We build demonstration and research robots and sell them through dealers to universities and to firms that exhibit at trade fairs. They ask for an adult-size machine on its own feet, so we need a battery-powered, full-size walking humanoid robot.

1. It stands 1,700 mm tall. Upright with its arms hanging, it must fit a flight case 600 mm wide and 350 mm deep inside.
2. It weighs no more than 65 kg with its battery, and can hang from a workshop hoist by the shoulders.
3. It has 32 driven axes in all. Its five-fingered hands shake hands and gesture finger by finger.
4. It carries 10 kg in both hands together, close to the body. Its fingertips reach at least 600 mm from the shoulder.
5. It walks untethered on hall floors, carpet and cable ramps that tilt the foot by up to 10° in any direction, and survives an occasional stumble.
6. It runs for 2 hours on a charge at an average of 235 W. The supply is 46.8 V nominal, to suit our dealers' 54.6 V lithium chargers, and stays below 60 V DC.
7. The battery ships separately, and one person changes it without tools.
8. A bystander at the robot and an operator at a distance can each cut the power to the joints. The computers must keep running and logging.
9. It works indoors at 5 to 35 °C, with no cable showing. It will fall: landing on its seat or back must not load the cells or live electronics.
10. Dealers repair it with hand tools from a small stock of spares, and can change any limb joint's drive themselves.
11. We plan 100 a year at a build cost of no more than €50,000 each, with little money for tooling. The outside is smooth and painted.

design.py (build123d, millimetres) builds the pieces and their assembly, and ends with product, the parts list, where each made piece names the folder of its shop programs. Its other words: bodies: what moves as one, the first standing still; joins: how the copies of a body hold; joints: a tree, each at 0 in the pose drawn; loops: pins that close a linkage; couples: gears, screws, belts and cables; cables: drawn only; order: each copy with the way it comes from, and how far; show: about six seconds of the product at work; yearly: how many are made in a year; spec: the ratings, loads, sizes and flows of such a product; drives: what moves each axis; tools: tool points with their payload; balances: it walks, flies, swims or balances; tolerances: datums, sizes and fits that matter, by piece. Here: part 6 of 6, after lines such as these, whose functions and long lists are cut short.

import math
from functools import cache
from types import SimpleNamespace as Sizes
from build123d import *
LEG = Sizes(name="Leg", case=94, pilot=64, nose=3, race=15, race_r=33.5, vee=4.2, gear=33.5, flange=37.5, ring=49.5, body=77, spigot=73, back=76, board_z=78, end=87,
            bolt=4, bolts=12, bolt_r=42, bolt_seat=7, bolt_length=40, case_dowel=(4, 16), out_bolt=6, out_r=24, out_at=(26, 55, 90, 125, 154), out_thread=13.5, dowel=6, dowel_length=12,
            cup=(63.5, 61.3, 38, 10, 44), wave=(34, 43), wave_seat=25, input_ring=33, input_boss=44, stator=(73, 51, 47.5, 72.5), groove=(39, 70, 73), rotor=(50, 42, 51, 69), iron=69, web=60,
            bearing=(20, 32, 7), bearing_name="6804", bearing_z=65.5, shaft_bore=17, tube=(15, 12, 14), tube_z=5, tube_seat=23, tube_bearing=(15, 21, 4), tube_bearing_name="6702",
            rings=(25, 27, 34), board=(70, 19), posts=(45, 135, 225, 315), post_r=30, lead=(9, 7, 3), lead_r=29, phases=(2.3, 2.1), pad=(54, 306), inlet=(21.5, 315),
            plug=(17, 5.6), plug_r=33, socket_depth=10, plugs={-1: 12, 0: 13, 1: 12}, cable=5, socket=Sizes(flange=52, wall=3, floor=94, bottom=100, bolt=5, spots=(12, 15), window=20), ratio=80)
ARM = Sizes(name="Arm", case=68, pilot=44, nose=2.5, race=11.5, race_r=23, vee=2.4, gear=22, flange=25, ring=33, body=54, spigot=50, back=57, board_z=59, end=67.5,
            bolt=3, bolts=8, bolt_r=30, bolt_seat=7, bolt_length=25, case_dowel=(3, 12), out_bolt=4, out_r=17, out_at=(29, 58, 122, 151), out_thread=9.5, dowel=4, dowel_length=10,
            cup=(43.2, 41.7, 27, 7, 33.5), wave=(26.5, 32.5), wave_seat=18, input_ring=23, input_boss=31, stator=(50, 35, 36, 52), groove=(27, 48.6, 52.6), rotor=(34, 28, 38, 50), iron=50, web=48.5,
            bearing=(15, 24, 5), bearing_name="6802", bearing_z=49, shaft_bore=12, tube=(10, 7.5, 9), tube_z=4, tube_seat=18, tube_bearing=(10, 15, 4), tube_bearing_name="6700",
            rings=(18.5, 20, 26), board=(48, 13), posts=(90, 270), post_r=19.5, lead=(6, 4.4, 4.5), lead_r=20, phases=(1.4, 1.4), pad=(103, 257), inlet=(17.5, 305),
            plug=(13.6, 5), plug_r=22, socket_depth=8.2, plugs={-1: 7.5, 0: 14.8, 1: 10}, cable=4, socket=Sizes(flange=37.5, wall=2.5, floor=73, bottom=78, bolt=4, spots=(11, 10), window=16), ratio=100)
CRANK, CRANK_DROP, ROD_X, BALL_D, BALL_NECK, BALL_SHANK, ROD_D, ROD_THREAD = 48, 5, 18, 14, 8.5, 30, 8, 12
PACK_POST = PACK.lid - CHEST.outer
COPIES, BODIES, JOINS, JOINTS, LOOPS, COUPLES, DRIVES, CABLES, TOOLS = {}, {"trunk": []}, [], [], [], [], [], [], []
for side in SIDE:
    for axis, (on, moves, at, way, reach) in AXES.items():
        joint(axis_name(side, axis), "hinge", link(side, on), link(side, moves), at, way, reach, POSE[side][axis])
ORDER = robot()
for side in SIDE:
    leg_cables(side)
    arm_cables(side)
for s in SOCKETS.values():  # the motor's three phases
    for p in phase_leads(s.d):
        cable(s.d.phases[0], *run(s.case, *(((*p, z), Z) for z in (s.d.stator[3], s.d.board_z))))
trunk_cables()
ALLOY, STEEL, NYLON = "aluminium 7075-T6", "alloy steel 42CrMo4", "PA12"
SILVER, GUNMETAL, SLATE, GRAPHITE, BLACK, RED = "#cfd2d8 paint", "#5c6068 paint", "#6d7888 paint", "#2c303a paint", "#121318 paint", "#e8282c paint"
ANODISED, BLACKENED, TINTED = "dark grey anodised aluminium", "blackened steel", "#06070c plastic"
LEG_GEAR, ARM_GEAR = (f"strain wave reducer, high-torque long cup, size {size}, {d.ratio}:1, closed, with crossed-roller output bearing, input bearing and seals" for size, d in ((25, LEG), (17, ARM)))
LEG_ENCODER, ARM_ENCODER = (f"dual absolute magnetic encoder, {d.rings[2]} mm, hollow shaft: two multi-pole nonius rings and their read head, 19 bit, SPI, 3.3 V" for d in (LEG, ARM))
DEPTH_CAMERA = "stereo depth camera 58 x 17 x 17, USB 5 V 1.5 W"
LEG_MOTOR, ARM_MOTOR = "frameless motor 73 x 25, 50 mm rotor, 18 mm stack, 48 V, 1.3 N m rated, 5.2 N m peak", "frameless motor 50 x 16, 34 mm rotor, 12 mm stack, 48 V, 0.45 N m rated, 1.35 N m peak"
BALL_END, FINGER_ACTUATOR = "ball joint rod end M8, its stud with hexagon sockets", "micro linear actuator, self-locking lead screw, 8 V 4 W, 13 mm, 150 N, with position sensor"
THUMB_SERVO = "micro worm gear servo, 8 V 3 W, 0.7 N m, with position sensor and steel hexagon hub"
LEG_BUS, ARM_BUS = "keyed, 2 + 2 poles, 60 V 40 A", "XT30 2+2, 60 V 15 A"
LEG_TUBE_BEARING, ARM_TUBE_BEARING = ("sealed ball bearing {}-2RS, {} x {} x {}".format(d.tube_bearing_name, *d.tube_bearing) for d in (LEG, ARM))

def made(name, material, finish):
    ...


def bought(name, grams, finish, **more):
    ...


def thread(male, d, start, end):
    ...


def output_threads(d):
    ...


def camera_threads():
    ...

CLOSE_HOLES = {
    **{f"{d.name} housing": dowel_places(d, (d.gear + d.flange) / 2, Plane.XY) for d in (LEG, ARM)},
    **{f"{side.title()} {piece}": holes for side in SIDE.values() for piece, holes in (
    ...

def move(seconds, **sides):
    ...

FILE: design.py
SHOW = [
    move(.7, hip_pitch=(2, 34), knee=(8, 52), ankle_pitch=(6, 8), hip_roll=(-4, 2), ankle_roll=(4, -2), shoulder_pitch=(10, -10), elbow=(25, 15)),
    move(.6, hip_pitch=(-12, 24), knee=(14, 6), ankle_pitch=(12, 4), hip_yaw=(4, 4), shoulder_pitch=(26, -20), elbow=(40, 12)),
    move(.7, hip_pitch=(34, 2), knee=(52, 8), ankle_pitch=(8, 6), hip_roll=(2, -4), ankle_roll=(-2, 4), shoulder_pitch=(-10, 10), elbow=(15, 25)),
    move(.6, hip_pitch=(24, -12), knee=(6, 14), ankle_pitch=(4, 12), shoulder_pitch=(-20, 26), elbow=(12, 40)),
    move(1.2, hip_pitch=(58, 58), knee=(92, 92), ankle_pitch=(34, 34), hip_roll=(5, 5), hip_yaw=(12, 12), ankle_roll=(0, 0), shoulder_pitch=(80, 80), arm_twist=(0, 0), elbow=(20, 20), curl=(5, 5),
         thumb_swing=(5, 5), thumb_bend=(10, 10)),
    move(1.2, hip_pitch=(4, 4), knee=(8, 8), ankle_pitch=(4, 4), hip_roll=(0, 0), hip_yaw=(0, 0), shoulder_pitch=(0, 40), shoulder_roll=(12, 70), arm_twist=(0, 75), elbow=(15, 105), curl=(80, 0)),
    move(.5, elbow=(15, 60)),
    move(.5, elbow=(15, 105)),
]

product = {
    "name": "Full-size walking humanoid robot",
    "yearly": 100,
    "pieces": {
        "Leg housing": made("Leg housing", ALLOY, ANODISED),
        "Leg rotor shaft": made("Leg rotor shaft", STEEL, BLACKENED),
        "Leg cable tube": made("Leg cable tube", STEEL, BLACKENED),
        "Leg driver board": made("Leg driver board", "FR4", "green plastic"),
        "Leg drive cover": made("Leg drive cover", "PC-ABS V0", "black plastic"),
        "Leg output ring": bought(LEG_GEAR, 265, BLACKENED, threads=output_threads(LEG)),
        "Leg bearing ring": bought(LEG_GEAR, 300, BLACKENED),
        "Leg circular spline": bought(LEG_GEAR, 660, BLACKENED),
        "Leg flexspline": bought(LEG_GEAR, 60, BLACKENED),
        "Leg wave generator": bought(LEG_GEAR, 195, BLACKENED),
        "Leg stator": bought(LEG_MOTOR, 345, "copper"),
        "Leg rotor": bought(LEG_MOTOR, 80, "steel"),
        "Leg rotor encoder ring": bought(LEG_ENCODER, 8, "dark grey plastic"),
        "Leg output encoder ring": bought(LEG_ENCODER, 3, "dark grey plastic"),
        "Leg encoder head": bought(LEG_ENCODER, 3, "green plastic"),
        "Leg thermal pad": bought("thermal gap pad, 1.5 mm, soft, 6 W/m K, tacky, cut to shape", 4, "grey rubber", material="silicone"),
        "Arm housing": made("Arm housing", ALLOY, ANODISED),
        "Arm rotor shaft": made("Arm rotor shaft", STEEL, BLACKENED),
        "Arm cable tube": made("Arm cable tube", STEEL, BLACKENED),
        "Arm driver board": made("Arm driver board", "FR4", "green plastic"),
        "Arm drive cover": made("Arm drive cover", "PC-ABS V0", "black plastic"),
        "Arm output ring": bought(ARM_GEAR, 95, BLACKENED, threads=output_threads(ARM)),
        "Arm bearing ring": bought(ARM_GEAR, 125, BLACKENED),
        "Arm circular spline": bought(ARM_GEAR, 235, BLACKENED),
        "Arm flexspline": bought(ARM_GEAR, 25, BLACKENED),
        "Arm wave generator": bought(ARM_GEAR, 65, BLACKENED),
        "Arm stator": bought(ARM_MOTOR, 130, "copper"),
        "Arm rotor": bought(ARM_MOTOR, 26, "steel"),
        "Arm rotor encoder ring": bought(ARM_ENCODER, 4, "dark grey plastic"),
        "Arm output encoder ring": bought(ARM_ENCODER, 1.5, "dark grey plastic"),
        "Arm encoder head": bought(ARM_ENCODER, 2, "green plastic"),
        "Arm thermal pad": bought("thermal gap pad, 1.5 mm, soft, 6 W/m K, tacky, cut to shape", 1.5, "grey rubber", material="silicone"),
        "Leg tube seal": bought("rotary shaft seal 15 x 21 x 3, FKM", 1, "brown rubber", material="rubber"),
        "Arm tube seal": bought("rotary shaft seal 10 x 15 x 3, FKM", 0.6, "brown rubber", material="rubber"),
        "Leg lead anchor": made("Leg lead anchor", NYLON, "white plastic"),
        "Arm lead anchor": made("Arm lead anchor", NYLON, "white plastic"),
        "Leg bus socket": bought(f"board socket, {LEG_BUS}", 3, "yellow plastic"),
        "Arm bus socket": bought(f"board socket {ARM_BUS}", 1.5, "yellow plastic"),
        "Leg forward plug": bought(f"plug, angled down, {LEG_BUS}", 5, "black plastic"),
        "Leg straight plug": bought(f"plug, straight, {LEG_BUS}", 5, "black plastic"),
        "Leg rearward plug": bought(f"plug, angled up, {LEG_BUS}", 5, "black plastic"),
        "Arm forward plug": bought(f"plug, angled down, {ARM_BUS}", 2.5, "black plastic"),
        "Arm straight plug": bought(f"plug, straight, {ARM_BUS}", 2.5, "black plastic"),
        "Arm rearward plug": bought(f"plug, angled up, {ARM_BUS}", 2.5, "black plastic"),
        "Knee journal": made("Knee journal", ALLOY, ANODISED),
        "Roll guard": made("Roll guard", ALLOY, ANODISED),
        "Bumper": bought("rubber disc 70 x 8, 60 Shore A, self-adhesive", 37, "black rubber", material="rubber"),
        "Bearing 6702 outer ring": bought(LEG_TUBE_BEARING, 2.2, "steel"),
        "Bearing 6702 inner ring": bought(LEG_TUBE_BEARING, 1.3, "steel"),
        "Bearing 6700 outer ring": bought(ARM_TUBE_BEARING, 1.2, "steel"),
        "Bearing 6700 inner ring": bought(ARM_TUBE_BEARING, 0.7, "steel"),
        "Bearing 6804 outer ring": {"bought": "BEARING 6804"},
        "Bearing 6804 inner ring": {"bought": "BEARING 6804"},
        "Bearing 6802 outer ring": {"bought": "BEARING 6802"},
        "Bearing 6802 inner ring": {"bought": "BEARING 6802"},
        "Bearing 6805 outer ring": {"bought": "BEARING 6805"},
        "Bearing 6805 inner ring": {"bought": "BEARING 6805"},
        "Left hip bracket": made("Left hip bracket", STEEL, BLACKENED),
        "Right hip bracket": made("Right hip bracket", STEEL, BLACKENED),
        "Left hip link": made("Left hip link", ALLOY, ANODISED),
        "Right hip link": made("Right hip link", ALLOY, ANODISED),
        "Left inner thigh plate": made("Left inner thigh plate", ALLOY, ANODISED),
        "Right inner thigh plate": made("Right inner thigh plate", ALLOY, ANODISED),
        "Left shin plate": made("Left shin plate", ALLOY, ANODISED),
        "Right shin plate": made("Right shin plate", ALLOY, ANODISED),
        "Left elbow bracket": made("Left elbow bracket", ALLOY, ANODISED),
        "Right elbow bracket": made("Right elbow bracket", ALLOY, ANODISED),
        "Left forearm plate": made("Left forearm plate", ALLOY, ANODISED),
        "Right forearm plate": made("Right forearm plate", ALLOY, ANODISED),
        "Thigh socket": made("Thigh socket", ALLOY, ANODISED),
        "Arm socket": made("Arm socket", ALLOY, ANODISED),
        "Outer thigh plate": made("Outer thigh plate", ALLOY, ANODISED),
        "Ankle cheek": made("Ankle cheek", STEEL, BLACKENED),
        "Front upright": made("Front upright", ALLOY, ANODISED),
        "Rear upright": made("Rear upright", ALLOY, ANODISED),
        "Foot plate": made("Foot plate", ALLOY, ANODISED),
        "Crank": made("Crank", STEEL, BLACKENED),
        "Shoulder link": made("Shoulder link", ALLOY, ANODISED),
        "Yoke": made("Yoke", STEEL, BLACKENED),
        "Pelvis plate": made("Pelvis plate", ALLOY, ANODISED),
        "Pelvis block": made("Pelvis block", ALLOY, ANODISED),
        "Waist column": made("Waist column", ALLOY, ANODISED),
        "Chest floor": made("Chest floor", ALLOY, ANODISED),
        "Chest roof": made("Chest roof", ALLOY, ANODISED),
        "Shoulder plate": made("Shoulder plate", ALLOY, ANODISED),
        "Front plate": made("Front plate", ALLOY, ANODISED),
        "Rear plate": made("Rear plate", ALLOY, ANODISED),
        "Head mast": made("Head mast", ALLOY, ANODISED),
        "Ankle cross": made("Ankle cross", STEEL, "steel"),
        "Sole": made("Sole", "rubber", "black rubber"),
        "Long ankle rod": made("Long ankle rod", "stainless steel 304", "stainless steel"),
        "Short ankle rod": made("Short ankle rod", "stainless steel 304", "stainless steel"),
        "Ball stud": bought(BALL_END, 17, "steel", threads=[thread(True, ROD_D, (0, 0, BALL_NECK), (0, 0, BALL_NECK + ROD_D))]),
        "Ball eye": bought(BALL_END, 24, "steel", threads=[thread(False, ROD_D, (0, 0, BALL_SHANK), (0, 0, BALL_SHANK - ROD_THREAD - 3))]),
        "Left inner hip cover": made("Left inner hip cover", NYLON, SILVER),
        "Right inner hip cover": made("Right inner hip cover", NYLON, SILVER),
        "Left outer hip cover": made("Left outer hip cover", NYLON, SILVER),
        "Right outer hip cover": made("Right outer hip cover", NYLON, SILVER),
        "Left inner thigh cover": made("Left inner thigh cover", NYLON, SILVER),
        "Right inner thigh cover": made("Right inner thigh cover", NYLON, SILVER),
        "Left outer thigh cover": made("Left outer thigh cover", NYLON, SILVER),
        "Right outer thigh cover": made("Right outer thigh cover", NYLON, SILVER),
        "Left inner shin cover": made("Left inner shin cover", NYLON, SILVER),
        "Right inner shin cover": made("Right inner shin cover", NYLON, SILVER),
        "Left outer shin cover": made("Left outer shin cover", NYLON, SILVER),
        "Right outer shin cover": made("Right outer shin cover", NYLON, SILVER),
        "Left inner upper arm cover": made("Left inner upper arm cover", NYLON, SILVER),
        "Right inner upper arm cover": made("Right inner upper arm cover", NYLON, SILVER),
        "Left outer upper arm cover": made("Left outer upper arm cover", NYLON, SILVER),
        "Right outer upper arm cover": made("Right outer upper arm cover", NYLON, SILVER),
        "Left inner forearm cover": made("Left inner forearm cover", NYLON, SILVER),
        "Right inner forearm cover": made("Right inner forearm cover", NYLON, SILVER),
        "Left outer forearm cover": made("Left outer forearm cover", NYLON, SILVER),
        "Right outer forearm cover": made("Right outer forearm cover", NYLON, SILVER),
        "Left front shoulder cover": made("Left front shoulder cover", NYLON, SILVER),
        "Right front shoulder cover": made("Right front shoulder cover", NYLON, SILVER),
        "Left back shoulder cover": made("Left back shoulder cover", NYLON, SILVER),
        "Right back shoulder cover": made("Right back shoulder cover", NYLON, SILVER),
        "Knee liner": made("Knee liner", NYLON, BLACK),
        "Elbow liner": made("Elbow liner", NYLON, BLACK),
        "Left inner knee shroud": made("Left inner knee shroud", NYLON, SILVER),
        "Right inner knee shroud": made("Right inner knee shroud", NYLON, SILVER),
        "Left outer knee shroud": made("Left outer knee shroud", NYLON, SILVER),
        "Right outer knee shroud": made("Right outer knee shroud", NYLON, SILVER),
        "Inner elbow cover": made("Inner elbow cover", NYLON, GRAPHITE),
        "Outer elbow cover": made("Outer elbow cover", NYLON, GRAPHITE),
        "Left shoulder band": made("Left shoulder band", NYLON, SILVER),
        "Right shoulder band": made("Right shoulder band", NYLON, SILVER),
        "Left hip drum": made("Left hip drum", NYLON, GRAPHITE),
        "Right hip drum": made("Right hip drum", NYLON, GRAPHITE),
        "Knee cap": made("Knee cap", "aluminium 5052-H32", GRAPHITE),
        "Hip cap": made("Hip cap", "aluminium 5052-H32", GRAPHITE),
        "Elbow cap": made("Elbow cap", "aluminium 5052-H32", GRAPHITE),
        "Shoulder cap": made("Shoulder cap", "aluminium 5052-H32", SLATE),
        "Toe cap": made("Toe cap", NYLON, SILVER),
        "Shoe upper": made("Shoe upper", NYLON, BLACK),
        "Heel cap": made("Heel cap", NYLON, SILVER),
        "Pelvis cover": made("Pelvis cover", NYLON, GRAPHITE),
        "Pelvis hood": made("Pelvis hood", NYLON, GRAPHITE),
        "Seat cover": made("Seat cover", NYLON, GRAPHITE),
        "Chest cover": made("Chest cover", NYLON, SILVER),
        "Belly cover": made("Belly cover", NYLON, BLACK),
        "Belly panel": made("Belly panel", NYLON, GRAPHITE),
        "Accent": made("Accent", NYLON, RED),
        "Emblem": made("Emblem", NYLON, SLATE),
        "Neck sleeve": made("Neck sleeve", NYLON, BLACK),
        "Face": made("Face", NYLON, SILVER),
        "Jaw": made("Jaw", NYLON, GUNMETAL),
        "Skull": made("Skull", NYLON, SILVER),
        "Ear": made("Ear", NYLON, GRAPHITE),
        "Camera bracket": made("Camera bracket", NYLON, BLACK),
        "Battery tray": made("Battery tray", NYLON, BLACK),
        "Battery case": made("Battery case", NYLON, BLACK),
        "Battery lid": made("Battery lid", ALLOY, ANODISED),
        "Hand cover": made("Hand cover", NYLON, SLATE),
        "Phalanx": made("Phalanx", NYLON, GRAPHITE),
        "Fingertip": made("Fingertip", NYLON, BLACK),
        "Back cover": made("Back cover", NYLON, SILVER),
        "Loin cover": made("Loin cover", NYLON, BLACK),
        "Visor": made("Visor", "acrylic", TINTED),
        "Brow window": made("Brow window", "acrylic", TINTED),
        "Left palm": made("Left palm", NYLON, BLACK),
        "Right palm": made("Right palm", NYLON, BLACK),
        "Left thumb base": made("Left thumb base", NYLON, SILVER),
        "Right thumb base": made("Right thumb base", NYLON, SILVER),
        "Left thumb tip": made("Left thumb tip", NYLON, GRAPHITE),
        "Right thumb tip": made("Right thumb tip", NYLON, GRAPHITE),
        "Finger link": made("Finger link", "stainless steel 304", "stainless steel"),
        "Power board": made("Power board", "FR4", "green plastic"),
        "Finger actuator": bought(FINGER_ACTUATOR, 18, "black plastic"),
        "Finger spindle": bought(FINGER_ACTUATOR, 3, "steel"),
        "Thumb servo": bought(THUMB_SERVO, 16, "aluminium"),
        "Thumb servo output": bought(THUMB_SERVO, 6, "steel"),
        "Hand controller": bought("six-channel hand controller, 48 V, CAN-FD", 12, "green plastic"),
        "Control computer": bought("four-core control computer, 12 V 15 W, five CAN-FD ports", 260, "aluminium"),
        "Graphics computer": bought("graphics computing module, 12 V 25 W, with heat sink", 420, "black anodised aluminium"),
        "Contactor": bought("DC contactor, 60 V 150 A, coil 12 V 3 W", 160, "black plastic"),
        "Brake resistor": bought("aluminium-clad brake resistor, 1.2 ohm 100 W, 2.7 kW for 0.5 s", 110, "aluminium"),
        "Radio stop": bought("radio stop receiver, 12 V 0.5 W, relay output", 25, "black plastic"),
        "Inertial sensor": bought("inertial measurement unit, 5 V 0.3 W", 25, "aluminium"),
        "Fan": bought("fan 40 x 10, 12 V 1 W", 14, "black plastic"),
        "Thigh fan": bought("fan 60 x 10, 12 V 1.5 W, 30 m3/h, ball bearings", 28, "black plastic"),
        "Speaker": bought("speaker 24 x 15, 8 ohm 1 W, adhesive gasket", 5, "black plastic"),
        "Depth camera": bought(DEPTH_CAMERA, 30, "aluminium", threads=camera_threads()),
        "Brow camera": bought(DEPTH_CAMERA, 30, "aluminium", threads=camera_threads()),
        "Emblem lamp": bought("LED puck 26 mm, 12 V 1 W", 5, "#e6dcff plastic"),
        "Stop button": bought("emergency stop button, 16 mm, two NC contacts, 24 V 1 A", 18, "#d8242c plastic", threads=[thread(True, 16, (0, 0, 0), (0, 0, -8))]),
        "Stop button nut": bought("panel nut M16 x 1", 2, "steel", threads=[thread(False, 16, (0, 0, -3), (0, 0, -6))]),
        "Belly light": bought("LED bar 23 x 5, 12 V 0.3 W", 2, "#eef2ff plastic"),
        "Pelvis light": bought("LED bar 51 x 7, 12 V 0.6 W", 4, "#eef2ff plastic"),
        "Lifting eye": bought("lifting eye bolt M6 with long collar", 28, "stainless steel", threads=[thread(True, 6, (0, 0, 0), (0, 0, -8))]),
        "Spacer": bought("spacer 6 x 3.2 x 6", 0.2, "white plastic"),

        "Lead grommet": bought("rubber grommet for a 6 mm hole", 0.1, "black rubber", material="rubber"),
        "Leg lead grommet": bought("rubber grommet for a 9 mm hole", 0.3, "black rubber", material="rubber"),
        "Hip coupler": bought("in-line plug and socket, keyed, 2 + 2 poles, 60 V 40 A", 8, "black plastic"),
        "Shoulder coupler": bought("in-line plug and socket XT30 2+2, 60 V 15 A", 4, "black plastic"),
        "Ankle splitter": bought("fused splitter for supply and CAN, one lead in, two out, 2 x 15 A 60 V", 12, "black plastic"),
        "Pelvis grommet": bought("rubber grommet for a 20 mm hole", 1, "black rubber", material="rubber"),
        "Pack wire grommet": bought("rubber grommet for a 6.5 mm hole, 11 long", 0.3, "black rubber", material="rubber"),
        "Board slot liner": bought("oval rubber grommet for a 52 x 16 slot", 2, "black rubber", material="rubber"),
        "Waist slot liner": bought("oval rubber grommet for a 36 x 20 slot", 1.5, "black rubber", material="rubber"),
        "Cell block": bought("lithium-ion cell block 13S2P of 21700 cells, 46.8 V 10 Ah", 1900, "#2f6f9f plastic"),
        "Cell pad": bought("flame-retardant silicone foam, 2 mm, firm, self-adhesive, cut to shape", 9, "grey rubber", material="foam"),
        "Cell retainer": made("Cell retainer", NYLON, "white plastic"),
        "Pack guard": bought("battery management board 13S 90 A, with protection, thermistors and fuse", 110, "green plastic"),
        "Pack plug": bought("blind-mate battery plug, 2 + 4 poles, 60 V 90 A", 14, "black plastic"),
        "Pack socket": bought("blind-mate battery socket, 2 + 4 poles, 60 V 90 A", 14, "black plastic"),
        "Pack post": bought("steel standoff M4 x 48, 10 across flats, male and female", 32, "zinc steel", threads=[thread(True, 4, (0, 0, 0), (0, 0, -8)), thread(False, 4, (0, 0, PACK_POST), (0, 0, PACK_POST - 10))]),
        "Thumb screw": bought("knurled thumb screw M4 x 16", 12, "blackened steel", threads=[thread(True, 4, (0, 0, 0), (0, 0, -16))]),
        "Nut M8": {"bought": "ISO4035 M8"},
        "Ankle bush": bought("flanged plain bearing bush 12 x 14 x 7, steel-backed PTFE", 3, "bronze"),
        "Power button": bought("short push button, 12 mm, 24 V 1 A", 6, "stainless steel", threads=[thread(True, 12, (0, 0, 0), (0, 0, -12))]),
        "Power button nut": bought("panel nut M12 x 0.75", 1, "steel", threads=[thread(False, 12, (0, 0, -8), (0, 0, -10.5))]),
        "Button screw M3x8": {"bought": "ISO7380 M3x8"},
        "Button screw M3x10": {"bought": "ISO7380 M3x10"},
        "Button screw M6x16": {"bought": "ISO7380 M6x16"},
        "Countersunk screw M5x16": {"bought": "ISO10642 M5x16"},
        "Dowel 3x12": bought("hardened dowel pin ISO 8734, 3 m6 x 12", 0.7, "steel"),
        "Dowel 4x10": bought("hardened dowel pin ISO 8734, 4 m6 x 10", 1.0, "steel"),
        "Dowel 4x16": bought("hardened dowel pin ISO 8734, 4 m6 x 16", 1.6, "steel"),
        "Dowel 4x20": bought("hardened dowel pin ISO 8734, 4 m6 x 20", 2.0, "steel"),
        "Dowel 6x12": bought("hardened dowel pin ISO 8734, 6 m6 x 12", 2.7, "steel"),
        "Pin 2x6": {"bought": "ISO2338 2x6"},
        "Pin 2x16": {"bought": "ISO2338 2x16"},
        "Pin 2x80": {"bought": "ISO2338 2x80"},
        "Pin 2.5x16": {"bought": "ISO2338 2.5x16"},
        "Pin 3x80": {"bought": "ISO2338 3x80"},
        "Pin 4x12": {"bought": "ISO2338 4x12"},
        "Screw M2.5x6": {"bought": "ISO4762 M2.5x6"},
        "Screw M2.5x10": {"bought": "ISO4762 M2.5x10"},
        "Screw M3x8": {"bought": "ISO4762 M3x8"},
        "Screw M3x10": {"bought": "ISO4762 M3x10"},
        "Screw M3x14": {"bought": "ISO4762 M3x14"},
        "Screw M3x16": {"bought": "ISO4762 M3x16"},
        "Screw M3x25": {"bought": "ISO4762 M3x25"},
        "Screw M4x10": {"bought": "ISO4762 M4x10"},
        "Screw M4x12": {"bought": "ISO4762 M4x12"},
        "Screw M4x16": {"bought": "ISO4762 M4x16"},
        "Screw M4x20": {"bought": "ISO4762 M4x20"},
        "Screw M4x40": {"bought": "ISO4762 M4x40"},
        "Screw M5x16": {"bought": "ISO4762 M5x16"},
        "Screw M5x20": {"bought": "ISO4762 M5x20"},
        "Screw M5x30": {"bought": "ISO4762 M5x30"},
        "Screw M5x70": {"bought": "ISO4762 M5x70"},
        "Screw M6x20": {"bought": "ISO4762 M6x20"},
        "Screw M6x25": {"bought": "ISO4762 M6x25"},
        "Screw M6x50": {"bought": "ISO4762 M6x50"},
        "Tapping screw 2.2x6.5": {"bought": "TAPPING 2.2x6.5"},
        "Tapping screw 2.9x9.5": {"bought": "TAPPING 2.9x9.5"},
        "Tapping screw 2.9x13": {"bought": "TAPPING 2.9x13"},
        "Tapping screw 2.9x19": {"bought": "TAPPING 2.9x19"},
    },
    "bodies": BODIES, "joins": JOINS, "joints": JOINTS, "loops": LOOPS, "couples": COUPLES, "drives": DRIVES, "tools": TOOLS, "balances": True,
    "cables": CABLES, "order": ORDER, "show": SHOW, "tolerances": {piece: {"features": holes} for piece, holes in CLOSE_HOLES.items()},
    "spec": {"grams": 55000, "volts": 46.8, "watts": 235, "run_hours": 2},
}
